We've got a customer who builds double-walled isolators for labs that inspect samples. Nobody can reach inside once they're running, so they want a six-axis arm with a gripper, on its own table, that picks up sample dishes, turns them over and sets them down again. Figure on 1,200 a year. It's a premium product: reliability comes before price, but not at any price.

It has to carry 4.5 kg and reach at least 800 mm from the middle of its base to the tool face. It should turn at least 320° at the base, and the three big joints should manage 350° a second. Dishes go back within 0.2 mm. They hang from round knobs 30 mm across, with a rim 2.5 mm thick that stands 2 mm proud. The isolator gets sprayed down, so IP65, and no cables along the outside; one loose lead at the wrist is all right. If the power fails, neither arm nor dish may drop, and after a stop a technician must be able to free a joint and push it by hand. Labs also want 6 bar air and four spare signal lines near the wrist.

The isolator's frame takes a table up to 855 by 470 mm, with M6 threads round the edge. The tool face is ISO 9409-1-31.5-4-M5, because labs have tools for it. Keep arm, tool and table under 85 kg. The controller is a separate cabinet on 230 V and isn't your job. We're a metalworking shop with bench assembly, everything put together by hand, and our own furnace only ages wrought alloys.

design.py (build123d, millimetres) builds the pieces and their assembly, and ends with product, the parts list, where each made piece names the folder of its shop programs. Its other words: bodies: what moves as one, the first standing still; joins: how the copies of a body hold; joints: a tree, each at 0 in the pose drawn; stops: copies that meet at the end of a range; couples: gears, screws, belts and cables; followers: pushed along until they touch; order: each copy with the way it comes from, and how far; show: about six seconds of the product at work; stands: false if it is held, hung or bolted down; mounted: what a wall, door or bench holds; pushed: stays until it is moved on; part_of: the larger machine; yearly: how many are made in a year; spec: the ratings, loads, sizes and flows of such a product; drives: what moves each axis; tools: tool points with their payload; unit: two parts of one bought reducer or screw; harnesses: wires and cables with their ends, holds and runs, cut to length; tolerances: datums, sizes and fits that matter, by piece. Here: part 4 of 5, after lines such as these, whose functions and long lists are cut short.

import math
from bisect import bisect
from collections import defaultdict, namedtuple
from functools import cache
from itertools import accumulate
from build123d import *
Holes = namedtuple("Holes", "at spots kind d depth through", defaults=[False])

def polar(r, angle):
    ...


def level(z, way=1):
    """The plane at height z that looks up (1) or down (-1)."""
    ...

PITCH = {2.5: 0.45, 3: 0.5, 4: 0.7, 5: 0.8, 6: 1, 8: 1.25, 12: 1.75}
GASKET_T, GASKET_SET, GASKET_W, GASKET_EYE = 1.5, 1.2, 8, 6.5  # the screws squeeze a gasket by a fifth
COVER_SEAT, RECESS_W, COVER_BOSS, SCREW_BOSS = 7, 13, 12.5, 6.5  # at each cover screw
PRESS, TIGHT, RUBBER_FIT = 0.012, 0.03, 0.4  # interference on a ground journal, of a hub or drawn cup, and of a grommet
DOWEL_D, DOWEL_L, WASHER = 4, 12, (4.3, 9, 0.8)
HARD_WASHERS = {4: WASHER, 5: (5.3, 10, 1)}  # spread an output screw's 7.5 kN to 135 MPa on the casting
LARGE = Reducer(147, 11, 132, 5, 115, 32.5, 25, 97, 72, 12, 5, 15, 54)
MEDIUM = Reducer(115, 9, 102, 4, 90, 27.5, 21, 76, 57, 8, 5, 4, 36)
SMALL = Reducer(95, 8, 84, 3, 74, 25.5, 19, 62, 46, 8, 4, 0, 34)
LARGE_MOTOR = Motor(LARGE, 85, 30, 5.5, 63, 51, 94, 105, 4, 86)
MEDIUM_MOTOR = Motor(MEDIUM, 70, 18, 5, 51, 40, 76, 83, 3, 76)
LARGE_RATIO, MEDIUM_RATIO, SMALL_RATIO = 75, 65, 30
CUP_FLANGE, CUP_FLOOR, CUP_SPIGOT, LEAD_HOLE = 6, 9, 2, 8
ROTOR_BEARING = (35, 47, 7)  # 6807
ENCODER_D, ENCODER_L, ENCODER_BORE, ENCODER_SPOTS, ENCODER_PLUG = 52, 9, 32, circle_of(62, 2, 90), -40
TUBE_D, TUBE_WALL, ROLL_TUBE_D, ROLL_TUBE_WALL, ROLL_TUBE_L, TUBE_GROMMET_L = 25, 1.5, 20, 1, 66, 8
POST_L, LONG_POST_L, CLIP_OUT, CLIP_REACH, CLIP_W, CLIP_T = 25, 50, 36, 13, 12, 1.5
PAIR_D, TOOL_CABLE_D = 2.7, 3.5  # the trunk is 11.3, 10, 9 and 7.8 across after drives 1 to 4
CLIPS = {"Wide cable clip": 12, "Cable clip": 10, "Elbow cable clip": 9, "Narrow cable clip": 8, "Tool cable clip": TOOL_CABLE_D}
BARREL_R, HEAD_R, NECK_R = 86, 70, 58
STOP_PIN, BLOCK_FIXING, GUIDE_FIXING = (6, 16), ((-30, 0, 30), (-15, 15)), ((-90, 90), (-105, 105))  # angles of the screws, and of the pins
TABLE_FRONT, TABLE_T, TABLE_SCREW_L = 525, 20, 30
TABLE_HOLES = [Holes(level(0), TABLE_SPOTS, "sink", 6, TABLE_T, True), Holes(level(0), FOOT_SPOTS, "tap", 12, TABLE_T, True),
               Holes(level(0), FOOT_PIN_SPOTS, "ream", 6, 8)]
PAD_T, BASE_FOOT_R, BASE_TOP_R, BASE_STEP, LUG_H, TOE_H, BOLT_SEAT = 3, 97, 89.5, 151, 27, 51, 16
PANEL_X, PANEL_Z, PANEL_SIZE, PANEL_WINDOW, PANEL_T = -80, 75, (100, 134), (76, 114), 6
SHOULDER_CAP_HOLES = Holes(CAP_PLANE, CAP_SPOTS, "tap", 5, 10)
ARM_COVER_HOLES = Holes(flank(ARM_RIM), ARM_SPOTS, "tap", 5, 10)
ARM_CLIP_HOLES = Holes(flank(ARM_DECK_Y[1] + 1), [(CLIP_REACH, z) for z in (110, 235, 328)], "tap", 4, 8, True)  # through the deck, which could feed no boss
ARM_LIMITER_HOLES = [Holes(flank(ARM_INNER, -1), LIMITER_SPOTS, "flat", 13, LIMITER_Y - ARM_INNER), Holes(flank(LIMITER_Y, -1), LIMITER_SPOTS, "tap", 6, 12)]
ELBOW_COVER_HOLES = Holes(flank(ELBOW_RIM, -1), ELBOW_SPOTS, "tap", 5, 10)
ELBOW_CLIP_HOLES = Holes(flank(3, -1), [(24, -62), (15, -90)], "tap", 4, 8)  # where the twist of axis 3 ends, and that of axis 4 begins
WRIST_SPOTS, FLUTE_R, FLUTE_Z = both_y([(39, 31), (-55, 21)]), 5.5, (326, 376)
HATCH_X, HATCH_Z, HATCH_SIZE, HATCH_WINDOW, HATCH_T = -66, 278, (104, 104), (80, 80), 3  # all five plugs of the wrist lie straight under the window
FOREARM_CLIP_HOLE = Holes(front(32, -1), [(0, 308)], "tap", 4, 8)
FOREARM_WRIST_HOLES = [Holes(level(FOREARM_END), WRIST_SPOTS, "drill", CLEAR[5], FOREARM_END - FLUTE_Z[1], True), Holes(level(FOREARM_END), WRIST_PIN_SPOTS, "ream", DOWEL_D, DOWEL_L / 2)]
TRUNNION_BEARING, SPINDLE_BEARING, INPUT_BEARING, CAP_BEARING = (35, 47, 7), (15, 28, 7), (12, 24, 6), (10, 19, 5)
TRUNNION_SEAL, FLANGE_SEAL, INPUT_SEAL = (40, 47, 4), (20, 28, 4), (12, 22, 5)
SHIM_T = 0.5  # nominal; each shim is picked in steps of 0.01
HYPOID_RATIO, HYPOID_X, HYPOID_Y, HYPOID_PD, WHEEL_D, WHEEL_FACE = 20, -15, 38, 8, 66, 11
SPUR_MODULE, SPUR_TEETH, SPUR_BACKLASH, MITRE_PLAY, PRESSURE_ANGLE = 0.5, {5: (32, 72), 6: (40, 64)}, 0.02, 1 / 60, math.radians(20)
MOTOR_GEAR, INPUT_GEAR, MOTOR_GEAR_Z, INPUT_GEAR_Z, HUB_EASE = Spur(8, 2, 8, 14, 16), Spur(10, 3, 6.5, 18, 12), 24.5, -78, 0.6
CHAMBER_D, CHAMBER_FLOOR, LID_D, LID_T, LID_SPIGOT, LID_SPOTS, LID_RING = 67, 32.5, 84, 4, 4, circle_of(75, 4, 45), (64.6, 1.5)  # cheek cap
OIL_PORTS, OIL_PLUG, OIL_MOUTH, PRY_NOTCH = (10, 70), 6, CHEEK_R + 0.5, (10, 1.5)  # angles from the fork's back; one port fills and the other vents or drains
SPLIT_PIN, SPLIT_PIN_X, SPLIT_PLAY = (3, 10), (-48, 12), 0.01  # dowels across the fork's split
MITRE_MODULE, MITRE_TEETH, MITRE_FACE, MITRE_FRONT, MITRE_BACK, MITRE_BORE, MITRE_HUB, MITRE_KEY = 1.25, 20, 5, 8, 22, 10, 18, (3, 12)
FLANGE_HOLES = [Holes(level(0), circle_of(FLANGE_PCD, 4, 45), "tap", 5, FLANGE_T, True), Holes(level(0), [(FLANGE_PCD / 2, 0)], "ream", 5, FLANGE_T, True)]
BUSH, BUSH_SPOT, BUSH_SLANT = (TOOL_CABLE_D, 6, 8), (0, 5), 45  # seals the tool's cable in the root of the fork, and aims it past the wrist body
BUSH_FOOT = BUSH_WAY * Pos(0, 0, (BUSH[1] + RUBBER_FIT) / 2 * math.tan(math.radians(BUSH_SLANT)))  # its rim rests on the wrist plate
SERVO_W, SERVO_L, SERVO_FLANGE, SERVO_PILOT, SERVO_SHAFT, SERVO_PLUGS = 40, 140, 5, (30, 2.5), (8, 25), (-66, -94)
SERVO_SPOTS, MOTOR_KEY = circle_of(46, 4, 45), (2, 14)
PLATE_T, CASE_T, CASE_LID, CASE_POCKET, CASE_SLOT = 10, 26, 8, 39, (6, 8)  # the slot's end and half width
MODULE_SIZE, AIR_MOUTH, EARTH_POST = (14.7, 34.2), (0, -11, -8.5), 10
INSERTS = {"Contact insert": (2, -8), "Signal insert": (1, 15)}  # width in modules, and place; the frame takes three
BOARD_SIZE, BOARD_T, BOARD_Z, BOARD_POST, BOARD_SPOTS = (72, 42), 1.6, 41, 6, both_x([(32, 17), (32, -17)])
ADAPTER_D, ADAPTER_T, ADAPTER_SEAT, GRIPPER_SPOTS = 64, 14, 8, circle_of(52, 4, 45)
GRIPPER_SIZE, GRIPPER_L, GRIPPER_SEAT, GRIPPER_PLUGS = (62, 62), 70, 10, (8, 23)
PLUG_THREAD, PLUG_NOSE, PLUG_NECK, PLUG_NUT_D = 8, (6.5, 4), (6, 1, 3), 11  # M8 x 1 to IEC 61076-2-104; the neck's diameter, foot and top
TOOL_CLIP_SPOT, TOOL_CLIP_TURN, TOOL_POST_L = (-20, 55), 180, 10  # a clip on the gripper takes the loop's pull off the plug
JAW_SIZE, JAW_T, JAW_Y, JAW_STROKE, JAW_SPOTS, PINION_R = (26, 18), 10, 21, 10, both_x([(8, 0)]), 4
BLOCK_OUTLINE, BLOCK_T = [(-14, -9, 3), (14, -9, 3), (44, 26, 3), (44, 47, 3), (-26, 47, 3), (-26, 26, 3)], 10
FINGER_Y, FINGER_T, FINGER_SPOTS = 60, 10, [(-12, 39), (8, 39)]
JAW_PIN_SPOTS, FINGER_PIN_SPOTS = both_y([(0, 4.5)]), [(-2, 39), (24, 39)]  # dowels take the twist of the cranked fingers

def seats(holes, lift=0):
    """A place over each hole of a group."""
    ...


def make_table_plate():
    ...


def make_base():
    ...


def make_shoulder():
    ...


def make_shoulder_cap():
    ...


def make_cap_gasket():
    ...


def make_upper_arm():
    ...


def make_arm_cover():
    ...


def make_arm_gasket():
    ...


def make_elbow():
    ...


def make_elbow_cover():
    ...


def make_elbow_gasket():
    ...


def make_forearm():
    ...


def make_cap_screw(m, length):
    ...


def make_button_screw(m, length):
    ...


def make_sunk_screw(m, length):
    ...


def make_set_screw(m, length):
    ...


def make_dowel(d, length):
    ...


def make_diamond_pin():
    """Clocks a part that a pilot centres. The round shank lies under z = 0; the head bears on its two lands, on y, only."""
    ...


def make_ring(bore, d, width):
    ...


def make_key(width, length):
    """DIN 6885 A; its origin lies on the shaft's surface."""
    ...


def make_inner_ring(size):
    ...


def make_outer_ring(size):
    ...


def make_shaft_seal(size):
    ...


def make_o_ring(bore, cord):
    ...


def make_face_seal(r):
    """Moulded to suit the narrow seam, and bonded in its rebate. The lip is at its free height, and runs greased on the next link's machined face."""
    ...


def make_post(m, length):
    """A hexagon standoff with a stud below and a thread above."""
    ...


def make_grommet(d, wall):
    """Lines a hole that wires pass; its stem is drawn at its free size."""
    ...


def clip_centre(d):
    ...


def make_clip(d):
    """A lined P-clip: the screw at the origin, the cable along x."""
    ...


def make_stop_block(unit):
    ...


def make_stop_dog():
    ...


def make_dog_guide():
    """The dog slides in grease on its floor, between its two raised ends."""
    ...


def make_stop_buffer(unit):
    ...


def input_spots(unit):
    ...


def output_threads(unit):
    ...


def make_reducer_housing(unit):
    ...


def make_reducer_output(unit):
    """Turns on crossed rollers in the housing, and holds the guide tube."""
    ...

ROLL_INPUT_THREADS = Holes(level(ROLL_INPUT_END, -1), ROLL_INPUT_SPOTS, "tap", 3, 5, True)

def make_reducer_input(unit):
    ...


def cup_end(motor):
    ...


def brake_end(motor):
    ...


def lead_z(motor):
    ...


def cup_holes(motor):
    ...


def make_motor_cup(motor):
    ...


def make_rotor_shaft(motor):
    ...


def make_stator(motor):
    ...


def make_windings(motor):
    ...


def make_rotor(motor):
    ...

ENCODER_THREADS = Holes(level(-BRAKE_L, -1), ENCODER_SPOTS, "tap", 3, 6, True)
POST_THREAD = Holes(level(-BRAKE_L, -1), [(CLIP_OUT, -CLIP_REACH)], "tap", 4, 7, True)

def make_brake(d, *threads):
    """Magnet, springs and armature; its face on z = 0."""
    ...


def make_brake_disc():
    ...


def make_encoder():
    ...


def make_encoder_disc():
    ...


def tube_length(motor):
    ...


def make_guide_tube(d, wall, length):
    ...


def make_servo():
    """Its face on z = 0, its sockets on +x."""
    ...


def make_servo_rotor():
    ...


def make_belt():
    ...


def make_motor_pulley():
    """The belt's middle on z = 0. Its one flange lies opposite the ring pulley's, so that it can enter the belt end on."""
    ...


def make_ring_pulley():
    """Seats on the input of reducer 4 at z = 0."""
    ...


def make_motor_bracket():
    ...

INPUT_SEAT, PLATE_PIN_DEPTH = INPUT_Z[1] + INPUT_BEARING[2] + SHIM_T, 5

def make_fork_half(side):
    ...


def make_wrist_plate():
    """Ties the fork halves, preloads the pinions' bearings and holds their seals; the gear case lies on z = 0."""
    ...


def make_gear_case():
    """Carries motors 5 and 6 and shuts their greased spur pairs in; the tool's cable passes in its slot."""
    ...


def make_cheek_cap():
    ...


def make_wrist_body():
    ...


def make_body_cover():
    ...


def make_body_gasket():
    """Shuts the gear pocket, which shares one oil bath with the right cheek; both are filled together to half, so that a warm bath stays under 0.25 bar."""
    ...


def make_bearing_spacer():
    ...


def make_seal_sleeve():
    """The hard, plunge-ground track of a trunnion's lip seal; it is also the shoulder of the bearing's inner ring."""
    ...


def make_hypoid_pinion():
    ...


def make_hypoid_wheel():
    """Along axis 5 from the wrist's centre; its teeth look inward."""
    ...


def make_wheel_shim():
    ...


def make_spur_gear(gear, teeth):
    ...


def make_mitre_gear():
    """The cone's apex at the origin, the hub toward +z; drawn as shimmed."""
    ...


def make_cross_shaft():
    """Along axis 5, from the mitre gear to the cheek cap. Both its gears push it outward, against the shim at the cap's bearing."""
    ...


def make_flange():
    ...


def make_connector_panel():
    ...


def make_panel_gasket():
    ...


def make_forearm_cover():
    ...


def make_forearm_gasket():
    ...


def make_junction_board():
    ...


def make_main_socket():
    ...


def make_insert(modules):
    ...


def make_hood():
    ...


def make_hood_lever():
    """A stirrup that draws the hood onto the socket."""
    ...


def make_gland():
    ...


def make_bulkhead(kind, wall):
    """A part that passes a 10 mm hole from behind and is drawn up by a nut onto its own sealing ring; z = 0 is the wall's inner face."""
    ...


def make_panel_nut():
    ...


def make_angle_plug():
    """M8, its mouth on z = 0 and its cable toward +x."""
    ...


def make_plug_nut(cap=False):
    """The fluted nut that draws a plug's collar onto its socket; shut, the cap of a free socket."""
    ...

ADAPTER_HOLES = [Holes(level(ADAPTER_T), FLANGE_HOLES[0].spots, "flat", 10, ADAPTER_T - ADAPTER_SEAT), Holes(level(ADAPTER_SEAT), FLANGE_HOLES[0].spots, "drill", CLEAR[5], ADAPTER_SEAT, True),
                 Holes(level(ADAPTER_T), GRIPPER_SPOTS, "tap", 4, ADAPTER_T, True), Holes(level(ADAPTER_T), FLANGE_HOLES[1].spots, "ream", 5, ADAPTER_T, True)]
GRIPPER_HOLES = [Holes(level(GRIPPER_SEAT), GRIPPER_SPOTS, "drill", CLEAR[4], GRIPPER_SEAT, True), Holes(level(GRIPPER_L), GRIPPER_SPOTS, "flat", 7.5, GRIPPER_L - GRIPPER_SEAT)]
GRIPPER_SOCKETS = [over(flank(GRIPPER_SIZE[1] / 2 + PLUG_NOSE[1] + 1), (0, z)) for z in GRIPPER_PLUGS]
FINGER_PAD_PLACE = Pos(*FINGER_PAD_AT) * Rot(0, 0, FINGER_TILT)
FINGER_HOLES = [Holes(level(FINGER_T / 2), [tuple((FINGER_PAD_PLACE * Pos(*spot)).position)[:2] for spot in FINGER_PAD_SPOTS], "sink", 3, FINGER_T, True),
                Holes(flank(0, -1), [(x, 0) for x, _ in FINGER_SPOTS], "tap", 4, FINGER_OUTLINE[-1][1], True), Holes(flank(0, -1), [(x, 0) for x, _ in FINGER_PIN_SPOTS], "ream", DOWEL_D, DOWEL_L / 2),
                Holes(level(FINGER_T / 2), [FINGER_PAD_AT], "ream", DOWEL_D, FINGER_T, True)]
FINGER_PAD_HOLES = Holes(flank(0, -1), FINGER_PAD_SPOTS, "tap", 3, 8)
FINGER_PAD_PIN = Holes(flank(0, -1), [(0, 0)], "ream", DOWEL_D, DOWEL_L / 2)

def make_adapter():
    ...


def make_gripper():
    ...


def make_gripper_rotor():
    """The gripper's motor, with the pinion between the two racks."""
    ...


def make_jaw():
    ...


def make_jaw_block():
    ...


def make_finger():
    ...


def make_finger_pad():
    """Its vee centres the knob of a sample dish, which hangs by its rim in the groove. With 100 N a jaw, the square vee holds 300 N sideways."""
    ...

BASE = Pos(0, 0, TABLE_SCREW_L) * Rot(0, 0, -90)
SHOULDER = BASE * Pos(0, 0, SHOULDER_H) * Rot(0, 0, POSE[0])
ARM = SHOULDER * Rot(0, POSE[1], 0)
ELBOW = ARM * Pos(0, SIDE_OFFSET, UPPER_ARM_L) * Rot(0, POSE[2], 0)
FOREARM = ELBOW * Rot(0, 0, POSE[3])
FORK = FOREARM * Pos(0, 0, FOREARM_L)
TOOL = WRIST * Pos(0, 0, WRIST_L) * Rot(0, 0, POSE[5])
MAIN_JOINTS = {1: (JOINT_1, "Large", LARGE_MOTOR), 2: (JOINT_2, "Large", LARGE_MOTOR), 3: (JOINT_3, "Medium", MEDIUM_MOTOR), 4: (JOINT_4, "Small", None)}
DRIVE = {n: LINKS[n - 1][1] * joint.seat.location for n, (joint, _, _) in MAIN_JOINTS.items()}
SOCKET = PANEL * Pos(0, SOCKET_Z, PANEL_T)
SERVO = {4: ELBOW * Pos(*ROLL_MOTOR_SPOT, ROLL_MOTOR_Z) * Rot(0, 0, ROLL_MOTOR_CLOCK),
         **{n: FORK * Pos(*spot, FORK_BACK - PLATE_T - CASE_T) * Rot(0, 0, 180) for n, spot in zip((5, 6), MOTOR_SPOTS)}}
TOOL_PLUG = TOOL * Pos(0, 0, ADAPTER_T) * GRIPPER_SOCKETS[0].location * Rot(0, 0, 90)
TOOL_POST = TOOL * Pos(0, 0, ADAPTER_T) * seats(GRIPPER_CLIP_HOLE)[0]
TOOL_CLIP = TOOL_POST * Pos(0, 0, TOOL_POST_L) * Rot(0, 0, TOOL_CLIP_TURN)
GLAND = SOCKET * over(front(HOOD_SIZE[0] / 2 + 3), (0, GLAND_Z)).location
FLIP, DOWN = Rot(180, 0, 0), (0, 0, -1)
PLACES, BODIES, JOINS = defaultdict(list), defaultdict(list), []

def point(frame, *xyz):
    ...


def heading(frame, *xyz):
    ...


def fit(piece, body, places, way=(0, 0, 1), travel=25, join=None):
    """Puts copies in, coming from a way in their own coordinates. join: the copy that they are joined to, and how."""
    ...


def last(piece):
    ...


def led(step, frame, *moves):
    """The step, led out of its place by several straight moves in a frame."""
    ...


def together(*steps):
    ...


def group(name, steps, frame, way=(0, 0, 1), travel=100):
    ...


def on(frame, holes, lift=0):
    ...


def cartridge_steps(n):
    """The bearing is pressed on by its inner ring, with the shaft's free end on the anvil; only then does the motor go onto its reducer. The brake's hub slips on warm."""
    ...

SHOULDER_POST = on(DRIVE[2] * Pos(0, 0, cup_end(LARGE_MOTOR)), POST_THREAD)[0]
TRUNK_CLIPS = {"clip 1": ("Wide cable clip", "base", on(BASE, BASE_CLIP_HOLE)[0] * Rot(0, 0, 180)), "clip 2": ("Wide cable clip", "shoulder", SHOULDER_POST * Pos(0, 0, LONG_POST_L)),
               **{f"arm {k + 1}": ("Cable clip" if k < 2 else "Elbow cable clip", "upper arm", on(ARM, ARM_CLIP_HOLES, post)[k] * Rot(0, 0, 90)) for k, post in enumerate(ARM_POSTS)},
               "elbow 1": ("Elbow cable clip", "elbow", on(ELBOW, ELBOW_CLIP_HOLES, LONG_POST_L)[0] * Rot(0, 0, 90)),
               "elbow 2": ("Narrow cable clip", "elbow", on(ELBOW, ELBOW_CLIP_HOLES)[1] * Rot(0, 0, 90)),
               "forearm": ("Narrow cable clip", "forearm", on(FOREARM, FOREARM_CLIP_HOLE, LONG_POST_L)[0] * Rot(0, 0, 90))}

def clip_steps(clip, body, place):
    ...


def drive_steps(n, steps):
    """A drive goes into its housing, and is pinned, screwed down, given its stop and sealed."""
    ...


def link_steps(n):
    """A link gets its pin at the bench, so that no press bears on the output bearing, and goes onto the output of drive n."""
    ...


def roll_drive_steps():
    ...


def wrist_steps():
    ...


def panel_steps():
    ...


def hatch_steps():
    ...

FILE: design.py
def cover_steps(seal, cover, body, frame, holes):
    return [fit(seal, body, frame * holes.at.location, travel=80), fit(cover, body, frame * holes.at.offset(GASKET_SET).location, travel=80),
            fit("Cover screw", body, on(frame, holes, GASKET_SET + COVER_SEAT), travel=60)]


def finger_steps(side, body):
    """Both fingers are cranked the same way, so the second block lies turned over."""
    top = ADAPTER_T + GRIPPER_L + JAW_T + BLOCK_T
    block = TOOL * Pos(0, side * JAW_Y, top - BLOCK_T / 2) * Rot(90 - 90 * side, 0, 0) * Pos(0, 0, -BLOCK_T / 2)
    finger = TOOL * Pos(0, side * FINGER_Y, top) * Rot(90, 0, 0)
    vee = finger * FINGER_PAD_PLACE * Pos(0, 0, side * FINGER_T / 2) * Rot(90 * side, 0, 0)
    steps = [fit("Finger", body, finger), fit("Dowel", body, on(vee, FINGER_PAD_PIN, 0.5 - DOWEL_L / 2), DOWN, join=(last("Finger"), "press")),
             fit("Finger pad", body, vee, (0, 1, 0)), fit("Pad screw", body, on(vee, FINGER_PAD_HOLES, FINGER_T)),
             fit("Dowel", body, on(finger, FINGER_HOLES[2], -DOWEL_L / 2), join=(last("Finger"), "press")),
             fit("Jaw block", body, block, (0, 0, -side)), fit("Finger screw", body, on(finger, FINGER_HOLES[1], BLOCK_T))]
    pins = [TOOL * Pos(x, side * JAW_Y + y, top - BLOCK_T - DOWEL_L / 2) for x, y in JAW_PIN_SPOTS]
    return [fit("Dowel", body, pins, join=(f"Jaw-{1 + (side < 0)}", "press")), *group(body, steps, TOOL, travel=30),
            fit("Jaw screw", body, [TOOL * Pos(x, side * JAW_Y, top) for x, _ in JAW_SPOTS])]


def tool_steps():
    gripper = TOOL * Pos(0, 0, ADAPTER_T)
    return [fit("Tool dowel", "flange", on(TOOL, FLANGE_HOLES[1], -DOWEL_L / 2), join=("Flange-1", "press")), fit("Adapter", "flange", TOOL),
            fit("Adapter screw", "flange", on(TOOL, ADAPTER_HOLES[1])),
            together(fit("Gripper", "flange", gripper), fit("Gripper rotor", "pinion", gripper * Pos(0, 0, GRIPPER_L)),
                     *(fit("Jaw", body, gripper * Rot(0, 0, 90 - 90 * side) * Pos(0, JAW_Y, GRIPPER_L)) for side, body in ((1, "left finger"), (-1, "right finger")))),
            fit("Gripper screw", "flange", on(gripper, GRIPPER_HOLES[0]), travel=95), *finger_steps(1, "left finger"), *finger_steps(-1, "right finger"),
            fit("Socket cap", "flange", gripper * GRIPPER_SOCKETS[1].location),
            together(fit("Tool plug", "flange", TOOL_PLUG, join=("Gripper-1", "press")), fit("Plug nut", "flange", TOOL_PLUG)),
            fit("Short clip post", "flange", TOOL_POST), *clip_steps("Tool cable clip", "flange", TOOL_CLIP)]


# Every screw, stud and plug is set with anaerobic locker, which also seals the panel's tapped holes. The joint faces of the fork halves,
# wrist plate and forearm are wetted with flange sealant. Neither these nor oil and grease are drawn
ORDER = [
    fit("Table plate", "base", BASE), fit("Table screw", "base", on(BASE, TABLE_HOLES[0]), travel=35),
    fit("Foot dowel", "base", on(BASE, TABLE_HOLES[2], -8), join=("Table plate-1", "press")),
    fit("Base", "base", BASE), fit("Foot bolt", "base", on(BASE, TABLE_HOLES[1], BOLT_SEAT), travel=70),
    *drive_steps(1, cartridge_steps(1)), *link_steps(1), *drive_steps(2, cartridge_steps(2)), *link_steps(2),
    fit("Limiter plug", "upper arm", on(ARM, ARM_LIMITER_HOLES[1])),
    fit("Long clip post", "shoulder", SHOULDER_POST), fit("Clip post", "upper arm", on(ARM, ARM_CLIP_HOLES)[:2]), fit("Long clip post", "upper arm", on(ARM, ARM_CLIP_HOLES)[2]),
    *drive_steps(3, cartridge_steps(3)), *link_steps(3), *roll_drive_steps(), fit("Long clip post", "elbow", on(ELBOW, ELBOW_CLIP_HOLES)[0]), *link_steps(4),
    fit("Long clip post", "forearm", on(FOREARM, FOREARM_CLIP_HOLE), travel=110), *(step for hold in TRUNK_CLIPS.values() for step in clip_steps(*hold)),
    fit("Dowel", "forearm", on(FOREARM, FOREARM_WRIST_HOLES[1], -DOWEL_L / 2), join=("Forearm-1", "press")),
    *group("wrist", wrist_steps(), FORK, travel=150),
    *(led(fit("Wrist screw", "forearm", [FOREARM * Pos(*spot, FLUTE_Z[1]) * FLIP for spot in WRIST_SPOTS if side * spot[0] > 0]), FOREARM, (0, 0, -16.5), (40 * side, 0, 0)) for side in (1, -1)),
    *hatch_steps(), *panel_steps(), *cover_steps("Cap gasket", "Shoulder cap", "shoulder", SHOULDER, SHOULDER_CAP_HOLES),
    *cover_steps("Arm gasket", "Arm cover", "upper arm", ARM, ARM_COVER_HOLES), *cover_steps("Elbow gasket", "Elbow cover", "elbow", ELBOW, ELBOW_COVER_HOLES),
    *tool_steps(), together(fit("Hood", "base", SOCKET, travel=70, join=("Hood lever-1", "clamp")), fit("Hood gland", "base", GLAND)),
]


def copies(piece, shape):
    return [place * shape for place in PLACES[piece]]


# The controller stands in a cabinet of its own. Its stop button drops the contactor of all six amplifiers and the RELEASE rail.
# Rail     source                        volts  amps  feeds
# U, V, W  one amplifier an axis         325    5     motors 1 and 2 (motor 3: 2.2 A, motors 4 to 6: 1.6 A), by the power module, which carries nothing else
# +24V     controller, J1.1, fuse 3 A    24     2.5   the brake contactor (J1.3), the 5 V converter, and one brake at a time by the selector (J4)
# RELEASE  brake contactor, J1.18        24     2.4   all six brakes, by diodes and J3; a 33 V suppressor empties each coil, so that it bites in some 20 ms
# +5V      converter on the board        5      0.5   six encoders by J2; their RS-485 pairs go on to the amplifiers by J1
# TOOL24   controller's user output      24     0.9   the gripper and its brake, with its OPEN and CLOSE inputs, by J5; four spare lines end at the forearm's socket
# PE       the socket frame's terminal   0      -     a screw on each motor cup and the servos' cases, and by their bolts each link; the base has a stud too
# SHIELD   panel, by the board's posts   0      -     the drain of each data pair, and a wire to the gripper; they take it on to their cases
# The amplifiers give 2.5 x these currents for half a second at most, and trip on the motors' heating as worked out from the current.
MOTOR_AMPS, BRAKE_AMPS, ENCODER_AMPS = (5, 5, 2.2, 1.6, 1.6, 1.6), (0.58, 0.58, 0.46, 0.26, 0.26, 0.26), 0.08
MOTOR_PLUG, MOTOR_PINS = "Mini-Fit 2x4", (1, 5, 2, 6, 4, 8)  # 600 V; an empty column parts the phases from the brake's pair
AXES = range(1, 7)
PHASES = (("U", "brown"), ("V", "black"), ("W", "grey"), ("PE", "green-yellow"))
TOOL_CORES = (("TOOL24", "brown", 0.9), ("OPEN", "white", 0.01), ("TOOL0", "blue", 0.9), ("CLOSE", "black", 0.01))
USER_CORES = tuple((f"USER{k + 1}", colour, 0.3) for k, (_, colour, _) in enumerate(TOOL_CORES))
DRAIN = ("SHIELD", "grey", 0)
ENCODER_CORES = {n: (("+5V", "red", ENCODER_AMPS), ("GND", "black", ENCODER_AMPS), (f"A{n}", "white", 0.01), (f"B{n}", "green", 0.01)) for n in AXES}
SIGNAL_CORES = [*[("+24V", "red", 2.5), ("GND", "blue", 0.9)] * 2, *(core for n in AXES for core in ENCODER_CORES[n][2:]),
                ("GND", "blue", 0.9), ("RELEASE", "orange", 2.4), *TOOL_CORES, *USER_CORES]
BOARD_NETS = {"J1": [net for net, _, _ in SIGNAL_CORES],
              "J2": [net for n in AXES for net, _, _ in (*ENCODER_CORES[n], DRAIN)],
              "J3": [net for n in AXES for net in (f"BRAKE{n}", "GND")],
              "J4": ["+24VF", "+24VF", *(f"BRAKE{n}" for n in AXES)],
              "J5": [net for net, _, _ in (*TOOL_CORES, DRAIN, *USER_CORES, DRAIN)]}
WINDINGS = {1: "Large windings-1", 2: "Large windings-2", 3: "Medium windings-1"}


def end(copy, by, frame, at, out, row=None, **more):
    return {"on": copy, "by": by, "at": point(frame, *at), "out": heading(frame, *out), **({"row": heading(frame, *row)} if row else {}), **more}


def way(frame, *places):
    return [point(frame, *place) for place in places]


def clipped(piece, place):
    copy = f"{piece}-{PLACES[piece].index(place) + 1}"
    return {"by": copy, "after": copy, "at": point(place, *clip_centre(CLIPS[piece])), "along": heading(place, 1, 0, 0)}


def breakout(frame, at, along):
    return {"at": point(frame, *at), "along": heading(frame, *along)}


def module(insert, amps):
    return end("Main socket-1", "heavy-duty", PLACES[insert][0], (0, 0, 0), DOWN, drawn=insert + "-1", amps=amps)


def drive_plug(n, side, mate):
    """One half of the pair that lies on the side of a motor's cup."""
    _, size, motor = MAIN_JOINTS[n]
    return end(f"{size} motor cup-{1 + (n == 2)}", MOTOR_PLUG, DRIVE[n] * Rot(0, 0, -52), (motor.cup_d / 2 + 7, 0, cup_end(motor) + 2), (0, 0, side), (0, 1, 0),
               mates=mate, fitted_in_place=True)


def tool_pair(side, mate):
    """One half of the pair that lies on motor 6, under the hatch."""
    return end("Servo motor-3", "Micro-Fit 2x3", FOREARM, (-17, -10, HATCH_Z - 10), (0, 0, side), (0, 1, 0), mates=mate, fitted_in_place=True)


def motor_cores(n):
    """Pin, net, wire and current of each contact in a motor's plug."""
    phases = [(net if net == "PE" else f"{net}{n}", 20 if n < 3 else 24, colour, MOTOR_AMPS[n - 1] * (net != "PE")) for net, colour in PHASES]
    brake = [(net, 26, colour, BRAKE_AMPS[n - 1]) for net, colour in ((f"BRAKE{n}", "red"), ("GND", "blue"))]
    return [(pin, net, f"AWG{gauge} PTFE flex 600 V {colour}", amps) for pin, (net, gauge, colour, amps) in zip(MOTOR_PINS, phases + brake)]


def singles(header, first, to, cores):
    """Fine wires from a pin of a board's header onward."""
    return [[net, f"{header}.{first + k}", f"{to}.{k + 1}", f"AWG{26 if amps > 0.5 else 28} PTFE flex 600 V {colour}", amps] for k, (net, colour, amps) in enumerate(cores)]


def data_pair(n):
    """An encoder's RS-485 pair, with its drain on the fifth pin at both ends."""
    return {"kind": "1x2x0.08 screened robot cable for torsion, twisted pair", "d": PAIR_D, "from": "encoders", "to": f"encoder {n}",
            "cores": [[net, str(5 * (n - 1) + pin), str(pin), colour, amps] for pin, (net, colour, amps) in enumerate((*ENCODER_CORES[n][2:], DRAIN), 3)]}


def drive_harness(n):
    """The leads of a stator, of its brake and of the cup's earth screw share one plug."""
    (_, size, motor), at, copy = MAIN_JOINTS[n], DRIVE[n], 1 + (n == 2)
    r, z = motor.cup_d / 2, cup_end(motor)
    ends = {"plug": drive_plug(n, 1, f"Arm.motor {n}"),
            "stator": end(WINDINGS[n], "lead", at, (motor.d / 2 - 2.2, 0, lead_z(motor)), (1, 0, 0), (0, 1, 0), pitch=1.5),
            "earth": end(f"{size} motor cup-{copy}", "ring M4", on(at, cup_holes(motor)[-1])[0], (0, 0, 0), (0.3, 1, 0), (0, 0, 1)),
            "brake": end(f"{size} brake-{copy}", "lead", at * Rot(0, 0, -20), (motor.brake_d / 2, 0, z - 10), (1, 0, 0), (0, 1, 0), pitch=1.3)}
    runs = [["plug", r + 28, *way(at, (*polar(r + 6, -38), z + 27), (*polar(r + 9, -12), z + 20)), "stator"], ["plug", r + 25, *way(at, (*polar(r + 7, -38), z + 22), (*polar(r + 6, -23), z + 4)), "brake"],
            ["plug", r + 3, *way(at, (*polar(r + 5, -66), z + 28)), "earth"]]
    sources = ("stator.1", "stator.2", "stator.3", "earth.1", "brake.1", "brake.2")
    wires = [[net, f"plug.{pin}", source, *wire] for source, (pin, net, *wire) in zip(sources, motor_cores(n))]
    return {"name": f"Drive {n}", "after": f"Encoder-{n}", "ends": ends, "runs": runs, "wires": wires}


def twisting_runs():
    """From clip to clip through axes 1 to 4, the wires lie loose and greased. The stretches along the axes are about 305, 200, 210 and 400 long, and take
    590 to 740 degrees a metre each way at the ends of travel; the data pairs bear 740, the single wires 2500."""
    return [["clip 1", 360, *way(BASE, (-3, 7, 35), (0, -3, 68), (0, 2, 190)), *way(SHOULDER, (0, -8, -140), (0, -42, -85)), "clip 2"],
            ["clip 2", 360, *way(SHOULDER, (0, -42, -6), (0, -16, 3), (0, 30, 0), (0, 143, 0)), *way(ARM, (0, 177, 14), (0, 196, 50)), "arm 1"],
            ["arm 3", 358, *way(ARM, (0, 224, 368), (0, 212, 392), (0, 186, 402), (0, 85, 400)), *way(ELBOW, (10, 0, 0), (11, -38, -10)), "elbow 1"],
            ["elbow 2", 405, *way(ELBOW, (-1, -1, -10), (0, 0, 60), (0, 0, 115)), *way(FOREARM, (-19, 2, 215)), "forearm"]]


def arm_harness():
    """One trunk through the four hollow joints, clamped on both sides of each. Every plug and clip is reached through a cover's opening."""
    ends = {"power": module("Contact insert", 16), **{name: {"board": "Junction board-1", "ref": ref} for name, ref in (("encoders", "J2"), ("brakes", "J3"), ("lines", "J5"))},
            "earth": {"by": "splice", **breakout(BASE, (-30, 58, 100), (0.5, 0.4, 0.8))},
            "air in": end("Air inlet-1", "fitting", PLACES["Air inlet"][0], AIR_MOUTH, (0, -1, 0)),
            "air out": end("Air outlet-1", "fitting", PLACES["Air outlet"][0], AIR_MOUTH, (0, -1, 0)),
            "tool": tool_pair(-1, "Tool.plug"), "user": end("Tool socket-1", "solder", PLACES["Tool socket"][0], (0, 0, -6), DOWN, (1, 0, 0), pitch=1.8)}
    holds = {"inlet": breakout(BASE, (-50, 36, 66), (0.1, 0.2, -1)), "board": breakout(BASE, (-46, 26, 31), (-0.3, 1, 0.1)), "trunk": breakout(BASE, (-49, 50, 27), (0.2, 0.9, -0.4)),
             **{name: clipped(clip, place) for name, (clip, _, place) in TRUNK_CLIPS.items()},
             "split 1": breakout(BASE, (-50, -26, 20), (-0.4, -0.9, 0.1)), "split 2": breakout(SHOULDER, (42, -30, -32), (0.2, 0.8, -0.6)),
             "split 3": breakout(ARM, (-38, 198, 335), (-0.2, 0, 1)), "split 4": breakout(ELBOW, (-10, -66, -108), (-1, -0.1, -0.1))}
    runs = [["power", 64, *way(BASE, (-68, 12, 88)), "inlet"], ["air in", 55, "inlet"], ["earth", 48, "inlet"], ["inlet", 45, "trunk"],
            ["encoders", 52, *way(BASE, (-47, -1, 27)), "board"], ["brakes", 27, "board"], ["lines", 58, *way(BASE, (-48, 7, 47), (-43, 12, 32)), "board"], ["board", 25, "trunk"],
            ["trunk", 58, *way(BASE, (-34, 63, 20), (-22, 61, 20)), "clip 1"],
            ["board", 55, *way(BASE, (-43, -2, 23)), "split 1"], ["split 1", 67, *way(BASE, (-49, -44, 32), (-35, -42, 45)), "encoder 1"], ["split 1", 53, *way(BASE, (-51, -41, 37)), "motor 1"], *twisting_runs(),
            ["clip 2", 77, *way(SHOULDER, (13, -49, -11), (34, -42, -15)), "split 2"], ["split 2", 47, *way(SHOULDER, (38, -12, -37)), "encoder 2"], ["split 2", 47, "motor 2"],
            ["arm 1", 126, "arm 2"], ["arm 2", 98, "arm 3"], ["arm 2", 110, *way(ARM, (-10, 194, 280)), "split 3"], ["split 3", 47, "encoder 3"], ["split 3", 45, "motor 3"],
            ["elbow 1", 121, *way(ELBOW, (7, -55, -100), (3, -30, -122), (2, -8, -112)), "elbow 2"],
            ["elbow 1", 59, *way(ELBOW, (9, -60, -92)), "split 4"], ["split 4", 92, *way(ELBOW, (-38, -68, -92), (-32, -75, -56)), "motor 4"], ["split 4", 61, *way(ELBOW, (-27, -73, -100), (-29, -73, -82)), "encoder 4"],
            # Past the last clip each lead turns back in a loop, by which its plug is drawn up to the window.
            ["forearm", 128, *way(FOREARM, (-25, 21, 328), (-33, 38, 324), (-41, 38, 296), (-50, 15, 274)), "air out"],
            ["forearm", 114, *way(FOREARM, (-26, 2, 330), (-34, -16, 322), (-38, -18, 298), (-46, -4, 287)), "user"],
            ["forearm", 130, *way(FOREARM, (-28, 6, 326), (-34, -4, 312), (-32, -9, 262), (-25, -10, 248)), "tool"],
            ["forearm", 94, *way(FOREARM, (-29, 18, 330), (-40, 26, 318), (-39, 28, 290)), "motor 5"],
            ["forearm", 150, *way(FOREARM, (-26, 28, 336), (-34, 46, 318), (-42, 42, 276), (-34, 29, 256)), "encoder 5"],
            ["forearm", 112, *way(FOREARM, (-26, 0, 333), (-37, -22, 322), (-39, -28, 290)), "motor 6"],
            ["forearm", 150, *way(FOREARM, (-25, -2, 332), (-34, -28, 314), (-42, -36, 276), (-34, -29, 256)), "encoder 6"]]
    for n in WINDINGS:
        ends[f"motor {n}"] = drive_plug(n, -1, f"Drive {n}.plug")
        ends[f"encoder {n}"] = end(f"Encoder-{n}", "JST GH 5", DRIVE[n] * Rot(0, 0, ENCODER_PLUG), (ENCODER_D / 2 + 2, 0, brake_end(MAIN_JOINTS[n][2]) - 6), (1, 0, 0), (0, 1, 0))
    for n, frame in SERVO.items():
        for name, by, z in zip(("motor", "encoder"), (MOTOR_PLUG, "JST GH 5"), SERVO_PLUGS):
            ends[f"{name} {n}"] = end(f"Servo motor-{n - 3}", by, frame, (SERVO_W / 2 + 3, 0, z), (1, 0, 0), (0, 1, 0), fitted_in_place=by == MOTOR_PLUG, keyed="the axis's number on plug and motor")
    wires = [["PE", "power.PE", "earth.1", "AWG16 PTFE 600 V green-yellow"], *singles("lines", 1, "tool", (*TOOL_CORES, DRAIN)), *singles("lines", 6, "user", USER_CORES)]
    for n in AXES:
        sources = (*(f"power.{3 * n - k}" for k in (2, 1, 0)), "earth.1", f"brakes.{2 * n - 1}", f"brakes.{2 * n}")
        wires += [[net, source, f"motor {n}.{pin}", *wire] for source, (pin, net, *wire) in zip(sources, motor_cores(n))]
        wires += singles("encoders", 5 * n - 4, f"encoder {n}", ENCODER_CORES[n][:2])
    cables = [{"kind": "PU hose 3x2", "d": 3, "from": "air in", "to": "air out"}, *map(data_pair, AXES)]
    return {"name": "Arm", "after": last("Long clip post"), "ends": ends, "holds": holds, "runs": runs, "wires": wires, "cables": cables}


HARNESSES = [
    arm_harness(), *(drive_harness(n) for n in WINDINGS),
    {"name": "Signals", "after": "Junction board-1", "ends": {"module": module("Signal insert", 4), "board": {"board": "Junction board-1", "ref": "J1"}},
     "runs": [{"via": ["module", 70, *way(BASE, (-62, -15, 86), (-52, -14, 70)), "board"], "cover": "twisted"}],
     "wires": [[net, f"module.{k + 1}", f"board.{k + 1}", f"AWG{22 if amps > 0.5 else 26} PTFE {colour}", amps] for k, (net, colour, amps) in enumerate(SIGNAL_CORES)]},
    {"name": "Brake release", "after": "Junction board-1",
     "ends": {"selector": end("Brake selector-1", "solder", PLACES["Brake selector"][0], (0, 0, -12), DOWN, (1, 0, 0), pitch=1.6), "board": {"board": "Junction board-1", "ref": "J4"}},
     "runs": [["selector", 90, *way(BASE, (-57, 2, 112), (-53, 6, 90), (-52, 18, 66)), "board"]],
     "wires": [[net, f"selector.{k + 1}", f"board.{k + 2}", "AWG26 PTFE " + ("yellow" if k else "red"), max(BRAKE_AMPS)] for k, net in enumerate(BOARD_NETS["J4"][1:])]},
    {"name": "Supply", "ends": {"hood": end("Hood-1", "heavy-duty", GLAND, (0, 0, 28), (0, 0, 1), drawn="Hood gland-1", amps=16),
                                "controller": {"by": "open", "at": point(BASE, -320, -349, 20), "out": heading(BASE, 1, 0, 0)}},
     "runs": [["hood", 400, *way(BASE, (-160, -190, 66), (-200, -300, 28)), "controller"]],
     "cables": [{"kind": "hybrid robot cable, motor cores and screened pairs, black", "d": 22, "from": "hood", "to": "controller", "amps": MOTOR_AMPS[0]}]},
    {"name": "Earth", "ends": {"stud": end("Earth stud-1", "ring M4", PLACES["Earth stud"][0], (0, 0, EARTH_POST), (1, 0, 0), (0, 0, 1)),
                               "cell": {"by": "open", "at": point(BASE, -130, -261, 61), "out": heading(BASE, 0, 0.8, 0.6)}},
     "runs": [{"via": ["stud", 265, *way(BASE, (-115, -118, 140), (-130, -194, 110)), "cell"], "cover": "sleeve"}], "wires": [["PE", "stud.1", "cell.1", "4 mm2 green-yellow"]]},
    {"name": "Tool", "after": last("Motor screw"),
     "ends": {"plug": tool_pair(1, "Arm.tool"), "gripper": end("Gripper-1", "M8 5", TOOL_PLUG, (18, 0, 11), (1, 0, 0), drawn="Tool plug-1")},
     "holds": {"bush": {"by": "Cable bush-1", **breakout(FORK * BUSH_FOOT, (0, 0, BUSH[2] / 2), (0, 0, 1))}, "clip": clipped("Tool cable clip", TOOL_CLIP)},
     "runs": [["plug", 124, *way(FOREARM, (-18, -9, 305), (-22, 1, 345), (-12, 5, 372)), "bush"], ["clip", 30, "gripper"],
              ["bush", 460, *way(FORK, (20, 6, -48), (38, 8, -35), (50, 12, -15)),
               *way(TOOL, (48, 14, -42), (66, -34, -18), (112, -58, 8), (146, -18, 40), (118, 34, 56), (66, 46, 57)), "clip"]],
     "cables": [{"kind": "5x0.08 robot cable, black", "d": BUSH[0], "from": "plug", "to": "gripper",
                 "cores": [[net, str(k + 1), str(k + 1), colour, amps] for k, (net, colour, amps) in enumerate((*TOOL_CORES, DRAIN))]}]},
]

if __name__ == "__main__":
    assembly = Compound(children=[
        *copies("Table plate", make_table_plate()),  # Table plate
        *copies("Base", make_base()),  # Base
        *copies("Shoulder", make_shoulder()),  # Shoulder
        *copies("Shoulder cap", make_shoulder_cap()),  # Shoulder cap
        *copies("Upper arm", make_upper_arm()),  # Upper arm
        *copies("Arm cover", make_arm_cover()),  # Arm cover
        *copies("Elbow", make_elbow()),  # Elbow
        *copies("Elbow cover", make_elbow_cover()),  # Elbow cover
        *copies("Forearm", make_forearm()),  # Forearm
        *copies("Forearm cover", make_forearm_cover()),  # Forearm cover
        *copies("Cap gasket", make_cap_gasket()),  # Cap gasket
        *copies("Arm gasket", make_arm_gasket()),  # Arm gasket
        *copies("Elbow gasket", make_elbow_gasket()),  # Elbow gasket
        *copies("Forearm gasket", make_forearm_gasket()),  # Forearm gasket
        *copies("Panel gasket", make_panel_gasket()),  # Panel gasket
        *copies("Connector panel", make_connector_panel()),  # Connector panel
        *copies("Junction board", make_junction_board()),  # Junction board
        *copies("Large reducer housing", make_reducer_housing(LARGE)),  # Large reducer housing
        *copies("Large reducer output", make_reducer_output(LARGE)),  # Large reducer output
        *copies("Large reducer input", make_reducer_input(LARGE)),  # Large reducer input
        *copies("Large guide tube", make_guide_tube(TUBE_D, TUBE_WALL, tube_length(LARGE_MOTOR))),  # Large guide tube
        *copies("Large flange screw", make_cap_screw(5, 20)),  # Large flange screw
        *copies("Large face seal", make_face_seal(BARREL_R)),  # Large face seal
        *copies("Large stop buffer", make_stop_buffer(LARGE)),  # Large stop buffer
        *copies("Large stop block", make_stop_block(LARGE)),  # Large stop block
        *copies("Large stop screw", make_cap_screw(5, 25)),  # Large stop screw
        *copies("Stop dog", make_stop_dog()),  # Stop dog
        *copies("Dog guide", make_dog_guide()),  # Dog guide

        *copies("Stop pin", make_dowel(*STOP_PIN)),  # Stop pin
        *copies("Large motor cup", make_motor_cup(LARGE_MOTOR)),  # Large motor cup
        *copies("Large rotor shaft", make_rotor_shaft(LARGE_MOTOR)),  # Large rotor shaft
        *copies("Large stator", make_stator(LARGE_MOTOR)),  # Large stator
        *copies("Large windings", make_windings(LARGE_MOTOR)),  # Large windings
        *copies("Large rotor", make_rotor(LARGE_MOTOR)),  # Large rotor
        *copies("Large cup screw", make_cap_screw(4, 12)),  # Large cup screw
        *copies("Medium reducer housing", make_reducer_housing(MEDIUM)),  # Medium reducer housing
        *copies("Medium reducer output", make_reducer_output(MEDIUM)),  # Medium reducer output
        *copies("Medium reducer input", make_reducer_input(MEDIUM)),  # Medium reducer input
        *copies("Medium guide tube", make_guide_tube(TUBE_D, TUBE_WALL, tube_length(MEDIUM_MOTOR))),  # Medium guide tube
        *copies("Medium flange screw", make_cap_screw(4, 16)),  # Medium flange screw
        *copies("Medium face seal", make_face_seal(HEAD_R)),  # Medium face seal
        *copies("Medium stop buffer", make_stop_buffer(MEDIUM)),  # Medium stop buffer
        *copies("Medium stop block", make_stop_block(MEDIUM)),  # Medium stop block
        *copies("Medium stop screw", make_cap_screw(4, 20)),  # Medium stop screw
        *copies("Medium motor cup", make_motor_cup(MEDIUM_MOTOR)),  # Medium motor cup
        *copies("Medium rotor shaft", make_rotor_shaft(MEDIUM_MOTOR)),  # Medium rotor shaft
        *copies("Medium stator", make_stator(MEDIUM_MOTOR)),  # Medium stator
        *copies("Medium windings", make_windings(MEDIUM_MOTOR)),  # Medium windings
        *copies("Medium rotor", make_rotor(MEDIUM_MOTOR)),  # Medium rotor
        *copies("Medium cup screw", make_cap_screw(3, 12)),  # Medium cup screw
        *copies("Small reducer housing", make_reducer_housing(SMALL)),  # Small reducer housing
        *copies("Small reducer output", make_reducer_output(SMALL)),  # Small reducer output
        *copies("Small reducer input", make_reducer_input(SMALL)),  # Small reducer input
        *copies("Small guide tube", make_guide_tube(ROLL_TUBE_D, ROLL_TUBE_WALL, ROLL_TUBE_L)),  # Small guide tube
        *copies("Small flange screw", make_cap_screw(3, 14)),  # Small flange screw
        *copies("Small face seal", make_face_seal(NECK_R)),  # Small face seal
        *copies("Large brake", make_brake(LARGE_MOTOR.brake_d, POST_THREAD)),  # Large brake
        *copies("Large brake disc", make_brake_disc()),  # Large brake disc
        *copies("Medium brake", make_brake(MEDIUM_MOTOR.brake_d)),  # Medium brake
        *copies("Medium brake disc", make_brake_disc()),  # Medium brake disc
        *copies("Encoder", make_encoder()),  # Encoder
        *copies("Encoder disc", make_encoder_disc()),  # Encoder disc
        *copies("Servo motor", make_servo()),  # Servo motor
        *copies("Servo rotor", make_servo_rotor()),  # Servo rotor
        *copies("Motor bracket", make_motor_bracket()),  # Motor bracket
        *copies("Ring pulley", make_ring_pulley()),  # Ring pulley
        *copies("Motor pulley", make_motor_pulley()),  # Motor pulley
        *copies("Belt", make_belt()),  # Belt
        *copies("Left fork half", make_fork_half(1)),  # Left fork half
        *copies("Right fork half", make_fork_half(-1)),  # Right fork half
        *copies("Cheek cap", make_cheek_cap()),  # Cheek cap
        *copies("Wrist plate", make_wrist_plate()),  # Wrist plate
        *copies("Gear case", make_gear_case()),  # Gear case
        *copies("Wrist body", make_wrist_body()),  # Wrist body
        *copies("Body cover", make_body_cover()),  # Body cover
        *copies("Body gasket", make_body_gasket()),  # Body gasket
        *copies("Bearing spacer", make_bearing_spacer()),  # Bearing spacer
        *copies("Seal sleeve", make_seal_sleeve()),  # Seal sleeve
        *copies("Tilt wheel", make_hypoid_wheel()),  # Tilt wheel
        *copies("Tilt pinion", make_hypoid_pinion()),  # Tilt pinion
        *copies("Turn wheel", make_hypoid_wheel()),  # Turn wheel
        *copies("Turn pinion", make_hypoid_pinion()),  # Turn pinion
        *copies("Tilt motor gear", make_spur_gear(MOTOR_GEAR, SPUR_TEETH[5][0])),  # Tilt motor gear
        *copies("Tilt gear", make_spur_gear(INPUT_GEAR, SPUR_TEETH[5][1])),  # Tilt gear
        *copies("Turn motor gear", make_spur_gear(MOTOR_GEAR, SPUR_TEETH[6][0])),  # Turn motor gear
        *copies("Turn gear", make_spur_gear(INPUT_GEAR, SPUR_TEETH[6][1])),  # Turn gear
        *copies("Wheel shim", make_wheel_shim()),  # Wheel shim
        *copies("Trunnion shim", make_ring(TRUNNION_BEARING[1] - 4, TRUNNION_BEARING[1] - 0.1, SHIM_T)),  # Trunnion shim
        *copies("Input shim", make_ring(INPUT_BEARING[1] - 4, INPUT_BEARING[1] - 0.1, SHIM_T)),  # Input shim
        *copies("Spindle shim", make_ring(SPINDLE_BEARING[1] - 3, SPINDLE_BEARING[1] - 0.1, SHIM_T)),  # Spindle shim
        *copies("Mitre shim", make_ring(CAP_BEARING[0] + 0.05, CAP_BEARING[0] + 3, SHIM_T)),  # Mitre shim
        *copies("Cross shaft", make_cross_shaft()),  # Cross shaft
        *copies("Flange", make_flange()),  # Flange
        *copies("Mitre gear", make_mitre_gear()),  # Mitre gear
        *copies("Rotor bearing outer ring", make_outer_ring(ROTOR_BEARING)),  # Rotor bearing outer ring
        *copies("Rotor bearing inner ring", make_inner_ring(ROTOR_BEARING)),  # Rotor bearing inner ring
        *copies("Trunnion bearing outer ring", make_outer_ring(TRUNNION_BEARING)),  # Trunnion bearing outer ring
        *copies("Trunnion bearing inner ring", make_inner_ring(TRUNNION_BEARING)),  # Trunnion bearing inner ring
        *copies("Spindle bearing outer ring", make_outer_ring(SPINDLE_BEARING)),  # Spindle bearing outer ring
        *copies("Spindle bearing inner ring", make_inner_ring(SPINDLE_BEARING)),  # Spindle bearing inner ring
        *copies("Input bearing outer ring", make_outer_ring(INPUT_BEARING)),  # Input bearing outer ring
        *copies("Input bearing inner ring", make_inner_ring(INPUT_BEARING)),  # Input bearing inner ring
        *copies("Cross bearing outer ring", make_outer_ring(SPINDLE_BEARING)),  # Cross bearing outer ring
        *copies("Cross bearing inner ring", make_inner_ring(SPINDLE_BEARING)),  # Cross bearing inner ring
        *copies("Cap bearing outer ring", make_outer_ring(CAP_BEARING)),  # Cap bearing outer ring
        *copies("Cap bearing inner ring", make_inner_ring(CAP_BEARING)),  # Cap bearing inner ring
        *copies("Trunnion seal", make_shaft_seal(TRUNNION_SEAL)),  # Trunnion seal
        *copies("Flange seal", make_shaft_seal(FLANGE_SEAL)),  # Flange seal
        *copies("Input seal", make_shaft_seal(INPUT_SEAL)),  # Input seal
        *copies("Cap O-ring", make_o_ring(*LID_RING)),  # Cap O-ring
        *copies("Shaft key", make_key(3, 10)),  # Shaft key
        *copies("Motor key", make_key(*MOTOR_KEY)),  # Motor key
        *copies("Gear key", make_key(*MITRE_KEY)),  # Gear key
        *copies("Adapter", make_adapter()),  # Adapter
        *copies("Gripper", make_gripper()),  # Gripper
        *copies("Gripper rotor", make_gripper_rotor()),  # Gripper rotor
        *copies("Jaw", make_jaw()),  # Jaw
        *copies("Jaw block", make_jaw_block()),  # Jaw block
        *copies("Finger", make_finger()),  # Finger
        *copies("Finger pad", make_finger_pad()),  # Finger pad
        *copies("Main socket", make_main_socket()),  # Main socket
        *copies("Contact insert", make_insert(INSERTS["Contact insert"][0])),  # Contact insert
        *copies("Signal insert", make_insert(INSERTS["Signal insert"][0])),  # Signal insert
        *copies("Hood lever", make_hood_lever()),  # Hood lever
        *copies("Hood", make_hood()),  # Hood
        *copies("Hood gland", make_gland()),  # Hood gland
        *copies("Brake selector", make_bulkhead("selector", PANEL_T)),  # Brake selector
        *copies("Air inlet", make_bulkhead("air", PANEL_T)),  # Air inlet
        *copies("Air outlet", make_bulkhead("air", HATCH_T)),  # Air outlet
        *copies("Tool socket", make_bulkhead("socket", HATCH_T)),  # Tool socket
        *copies("Panel nut", make_panel_nut()),  # Panel nut
        *copies("Tool plug", make_angle_plug()),  # Tool plug
        *copies("Plug nut", make_plug_nut()),  # Plug nut
        *copies("Socket cap", make_plug_nut(cap=True)),  # Socket cap
        *copies("Clip post", make_post(4, POST_L)),  # Clip post
        *copies("Long clip post", make_post(4, LONG_POST_L)),  # Long clip post
        *copies("Short clip post", make_post(4, TOOL_POST_L)),  # Short clip post
        *copies("Board post", make_post(3, BOARD_POST)),  # Board post
        *copies("Earth stud", make_post(4, EARTH_POST)),  # Earth stud
        *copies("Wide cable clip", make_clip(CLIPS["Wide cable clip"])),  # Wide cable clip
        *copies("Cable clip", make_clip(CLIPS["Cable clip"])),  # Cable clip
        *copies("Narrow cable clip", make_clip(CLIPS["Narrow cable clip"])),  # Narrow cable clip
        *copies("Elbow cable clip", make_clip(CLIPS["Elbow cable clip"])),  # Elbow cable clip
        *copies("Tool cable clip", make_clip(CLIPS["Tool cable clip"])),  # Tool cable clip
        *copies("Cable bush", make_ring(BUSH[0], BUSH[1] + RUBBER_FIT, BUSH[2])),  # Cable bush
        *copies("Large lead grommet", make_grommet(LEAD_HOLE, 4.2)),  # Large lead grommet
        *copies("Medium lead grommet", make_grommet(LEAD_HOLE, 2.8)),  # Medium lead grommet
        *copies("Tube grommet", make_grommet(TUBE_D - 2 * TUBE_WALL, TUBE_GROMMET_L)),  # Tube grommet
        *copies("Small tube grommet", make_grommet(ROLL_TUBE_D - 2 * ROLL_TUBE_WALL, TUBE_GROMMET_L)),  # Small tube grommet
        *copies("Bracket washer", make_ring(*WASHER)),  # Bracket washer
        *copies("Output washer", make_ring(*HARD_WASHERS[5])),  # Output washer
        *copies("Forearm washer", make_ring(*HARD_WASHERS[4])),  # Forearm washer
        *copies("Oil plug", make_set_screw(OIL_PLUG, 8)),  # Oil plug
        *copies("End washer", make_ring(4.3, 12, 1)),  # End washer
        *copies("Dowel", make_dowel(4, 12)),  # Dowel
        *copies("Diamond pin", make_diamond_pin()),  # Diamond pin
        *copies("Plate dowel", make_dowel(DOWEL_D, PLATE_T + 2 * PLATE_PIN_DEPTH)),  # Plate dowel
        *copies("Split dowel", make_dowel(*SPLIT_PIN)),  # Split dowel
        *copies("Tool dowel", make_dowel(5, 12)),  # Tool dowel
        *copies("Foot dowel", make_dowel(6, 16)),  # Foot dowel
        *copies("Foot bolt", make_cap_screw(12, 35)),  # Foot bolt
        *copies("Table screw", make_sunk_screw(6, TABLE_SCREW_L)),  # Table screw
        *copies("Output screw", make_cap_screw(5, 20)),  # Output screw
        *copies("Forearm screw", make_cap_screw(4, 20)),  # Forearm screw
        *copies("Brake screw", make_cap_screw(3, 20)),  # Brake screw
        *copies("Encoder screw", make_cap_screw(3, 8)),  # Encoder screw
        *copies("Clip screw", make_cap_screw(4, 8)),  # Clip screw
        *copies("Limiter plug", make_button_screw(6, 10)),  # Limiter plug
        *copies("Cover screw", make_button_screw(5, 16)),  # Cover screw
        *copies("Pulley screw", make_cap_screw(3, 16)),  # Pulley screw
        *copies("Motor screw", make_cap_screw(4, 12)),  # Motor screw
        *copies("Bracket screw", make_cap_screw(4, 16)),  # Bracket screw
        *copies("Set screw", make_set_screw(4, 5)),  # Set screw
        *copies("Gear set screw", make_set_screw(3, 3)),  # Gear set screw
        *copies("End screw", make_button_screw(4, 12)),  # End screw
        *copies("Body screw", make_button_screw(3, 8)),  # Body screw
        *copies("Cheek screw", make_sunk_screw(3, 10)),  # Cheek screw
        *copies("Plate screw", make_cap_screw(4, 14)),  # Plate screw
        *copies("Case screw", make_cap_screw(4, 45)),  # Case screw
        *copies("Wheel screw", make_cap_screw(4, 14)),  # Wheel screw
        *copies("Wrist screw", make_cap_screw(5, 16)),  # Wrist screw
        *copies("Hatch screw", make_button_screw(4, 12)),  # Hatch screw
        *copies("Panel screw", make_cap_screw(4, 14)),  # Panel screw
        *copies("Socket screw", make_cap_screw(4, 10)),  # Socket screw
        *copies("Earth screw", make_cap_screw(4, 6)),  # Earth screw
        *copies("Board screw", make_cap_screw(3, 6)),  # Board screw
        *copies("Adapter screw", make_cap_screw(5, 16)),  # Adapter screw
        *copies("Gripper screw", make_cap_screw(4, 20)),  # Gripper screw
        *copies("Jaw screw", make_cap_screw(4, 16)),  # Jaw screw
        *copies("Finger screw", make_cap_screw(4, 20)),  # Finger screw
        *copies("Pad screw", make_sunk_screw(3, 16)),  # Pad screw
    ])


# ==== Product
YELLOW, GREY, BLACK = "#ffb400 paint", "#b4b6b5 paint", "#161618 anodised aluminium"
LARGE_NAME = f"cycloidal reducer, hollow unit 147, oil filled, {LARGE_RATIO} to 1, 200 N m, with crossed roller output bearing"
MEDIUM_NAME = f"cycloidal reducer, hollow unit 115, oil filled, {MEDIUM_RATIO} to 1, 90 N m, with crossed roller output bearing"
SMALL_NAME = f"strain wave reducer, hollow unit 20, {SMALL_RATIO} to 1, 20 N m average, 27 N m peak, bore 21"
HYPOID_NAME = f"hypoid reducer gear set, lapped pair with ground pinion shaft, {HYPOID_RATIO} to 1, wheel {WHEEL_D}, face {WHEEL_FACE}, offset {-HYPOID_X}, 31 N m, "
LARGE_MOTOR_NAME = "frameless servo motor 85 x 30, bore 51, 3.1 N m, 0.62 N m per A, 5500 rpm at most on 325 V"
MEDIUM_MOTOR_NAME = "frameless servo motor 70 x 18, bore 40, 1.25 N m, 0.57 N m per A, 6000 rpm at most on 325 V"
SERVO_NAME = "AC servo motor 230 V, 40 frame, 200 W, 0.64 N m, 8000 rpm at most, with spring brake of 0.7 N m and batteryless absolute multiturn encoder"
LARGE_BRAKE_NAME = "hollow-shaft spring-applied brake 6 N m, 24 V 14 W, bore 34, 86 x 18"
MEDIUM_BRAKE_NAME = "hollow-shaft spring-applied brake 4 N m, 24 V 11 W, bore 34, 76 x 18"
ENCODER_NAME = "hollow-shaft batteryless absolute multiturn encoder 52, bore 32, 5 V, RS-485"
GRIPPER_NAME = "parallel gripper with geared servo motor 24 V 15 W, spring-applied brake that keeps the grip without power, and rack and pinion, 200 N in all, 10 mm a jaw, crossed roller guides for 25 N m"
PLUG_NAME = "angled plug M8, 5 pins, with threaded coupling ring"
SOCKET_NAME, HOOD_NAME = "heavy-duty panel socket 10 B, double power module of 20 contacts 500 V 16 A, screened signal module of 27 contacts 4 A, with locking clip and flange gasket", "heavy-duty plug hood 10 B, side entry, with gland M32"


def made(name, material, finish):
    return {"folder": name.lower().replace(" ", "_"), "material": material, "finish": finish}


def unit(name, material, finish, grams, *tapped):
    threads = [{"male": False, "d": holes.d, "pitch": PITCH[holes.d], "from": point(place, 0, 0, 0), "to": point(place, 0, 0, -holes.depth)}
               for holes in tapped for place in seats(holes)]
    return {"bought": name, "material": material, "finish": finish, "grams": grams, "threads": threads}


def stud(entry, d, to, pitch=None):
    """Adds a male thread along z from the origin."""
    return {**entry, "threads": [*entry["threads"], {"male": True, "d": d, "pitch": pitch or PITCH[d], "from": [0, 0, 0], "to": [0, 0, to]}]}


def coupled(entry, male, *mouths):
    """Adds the thread of a round connector behind each mouth."""
    return {**entry, "threads": [*entry["threads"], *({"male": male, "d": PLUG_THREAD, "pitch": 1, "from": point(at.location, 0, 0, 0), "to": point(at.location, 0, 0, -PLUG_NOSE[1])} for at in mouths)]}


def standoff(m, length):
    thread = Holes(level(length), [(0, 0)], "tap", m, 2 * m - 1)
    return stud(unit(f"hexagon standoff M{m} x {length}, male and female", "steel", "zinc steel", round(m * m * length / 55, 1), thread), m, -m - 2)


# The links' castings are to be solution treated and aged to T6 by an outside heat treater before their first cut.
PIECES = {
    "Table plate": made("Table plate", "aluminium 6061-T6", "#a9a59c anodised aluminium"),
    "Base": made("Base", "aluminium A356", YELLOW),
    "Shoulder": made("Shoulder", "aluminium A356", YELLOW),
    "Shoulder cap": made("Shoulder cap", "aluminium A356", YELLOW),
    "Upper arm": made("Upper arm", "aluminium A356", YELLOW),
    "Arm cover": made("Arm cover", "aluminium A356", YELLOW),
    "Elbow": made("Elbow", "aluminium A356", YELLOW),
    "Elbow cover": made("Elbow cover", "aluminium A356", YELLOW),
    "Forearm": made("Forearm", "aluminium A356", YELLOW),
    "Forearm cover": made("Forearm cover", "aluminium 5052-H32", YELLOW),
    "Cap gasket": made("Cap gasket", "silicone", "white rubber"),
    "Arm gasket": made("Arm gasket", "silicone", "white rubber"),
    "Elbow gasket": made("Elbow gasket", "silicone", "white rubber"),
    "Forearm gasket": made("Forearm gasket", "silicone", "white rubber"),
    "Panel gasket": made("Panel gasket", "silicone", "white rubber"),
    "Connector panel": made("Connector panel", "aluminium 6061-T6", "aluminium"),
    "Junction board": made("Junction board", "FR4", "green"),
    "Large reducer housing": unit(LARGE_NAME, "alloy steel", "grey steel", 3300, input_spots(LARGE)),
    "Large reducer output": unit(LARGE_NAME, "bearing steel", "bright steel", 1200, output_threads(LARGE)),
    "Large reducer input": unit(LARGE_NAME, "alloy steel", "bright steel", 230),
    "Large guide tube": made("Large guide tube", "stainless steel 304", "stainless steel"),
    "Large flange screw": {"bought": "ISO4762 M5x20"},
    "Large face seal": made("Large face seal", "rubber FKM", "black rubber"),
    "Large stop buffer": unit("polyurethane buffer 20 x 16, 55 Shore D", "TPU", "dark grey plastic", 6),
    "Large stop block": made("Large stop block", "alloy steel 42CrMo4", "blackened steel"),
    "Large stop screw": {"bought": "ISO4762 M5x25"},
    "Stop dog": made("Stop dog", "alloy steel 42CrMo4", "blackened steel"),
    "Dog guide": made("Dog guide", "alloy steel 42CrMo4", "blackened steel"),
    "Stop pin": unit("hardened dowel pin ISO 8734 6 x 16", "hardened steel", "steel", 3.5),
    "Large motor cup": made("Large motor cup", "aluminium 6061-T6", "aluminium"),
    "Large rotor shaft": made("Large rotor shaft", "alloy steel 42CrMo4", "steel"),
    "Large stator": unit(LARGE_MOTOR_NAME, "laminated silicon steel", "steel", 291),
    "Large windings": unit(LARGE_MOTOR_NAME, "copper, potted", "copper", 170),
    "Large rotor": unit(LARGE_MOTOR_NAME, "steel ring with neodymium magnets", "nickel", 191),
    "Large cup screw": {"bought": "ISO4762 M4x12"},
    "Medium reducer housing": unit(MEDIUM_NAME, "alloy steel", "grey steel", 1560, input_spots(MEDIUM)),
    "Medium reducer output": unit(MEDIUM_NAME, "bearing steel", "bright steel", 580, output_threads(MEDIUM)),
    "Medium reducer input": unit(MEDIUM_NAME, "alloy steel", "bright steel", 190),
    "Medium guide tube": made("Medium guide tube", "stainless steel 304", "stainless steel"),
    "Medium flange screw": {"bought": "ISO4762 M4x16"},
    "Medium face seal": made("Medium face seal", "rubber FKM", "black rubber"),
    "Medium stop buffer": unit("polyurethane buffer 12 x 16, 55 Shore D", "TPU", "dark grey plastic", 2.2),
    "Medium stop block": made("Medium stop block", "alloy steel 42CrMo4", "blackened steel"),
    "Medium stop screw": {"bought": "ISO4762 M4x20"},
    "Medium motor cup": made("Medium motor cup", "aluminium 6061-T6", "aluminium"),
    "Medium rotor shaft": made("Medium rotor shaft", "alloy steel 42CrMo4", "steel"),
    "Medium stator": unit(MEDIUM_MOTOR_NAME, "laminated silicon steel", "steel", 161),
    "Medium windings": unit(MEDIUM_MOTOR_NAME, "copper, potted", "copper", 110),
    "Medium rotor": unit(MEDIUM_MOTOR_NAME, "steel ring with neodymium magnets", "nickel", 113),
    "Medium cup screw": {"bought": "ISO4762 M3x12"},
    "Small reducer housing": unit(SMALL_NAME, "alloy steel", "grey steel", 1050),
    "Small reducer output": unit(SMALL_NAME, "bearing steel", "bright steel", 330, output_threads(SMALL)),
    "Small reducer input": unit(SMALL_NAME, "alloy steel", "bright steel", 70, ROLL_INPUT_THREADS),
    "Small guide tube": made("Small guide tube", "stainless steel 304", "stainless steel"),
    "Small flange screw": {"bought": "ISO4762 M3x14"},
    "Small face seal": made("Small face seal", "rubber FKM", "black rubber"),
    "Large brake": unit(LARGE_BRAKE_NAME, "steel", "blackened steel", 550, ENCODER_THREADS, POST_THREAD),
    "Large brake disc": unit(LARGE_BRAKE_NAME, "steel", "steel", 55),
    "Medium brake": unit(MEDIUM_BRAKE_NAME, "steel", "blackened steel", 390, ENCODER_THREADS),
    "Medium brake disc": unit(MEDIUM_BRAKE_NAME, "steel", "steel", 55),
    "Encoder": unit(ENCODER_NAME, "aluminium", "blue plastic", 25),
    "Encoder disc": unit(ENCODER_NAME, "steel", "steel", 20),
    "Servo motor": unit(SERVO_NAME, "aluminium and steel", "black paint", 730),
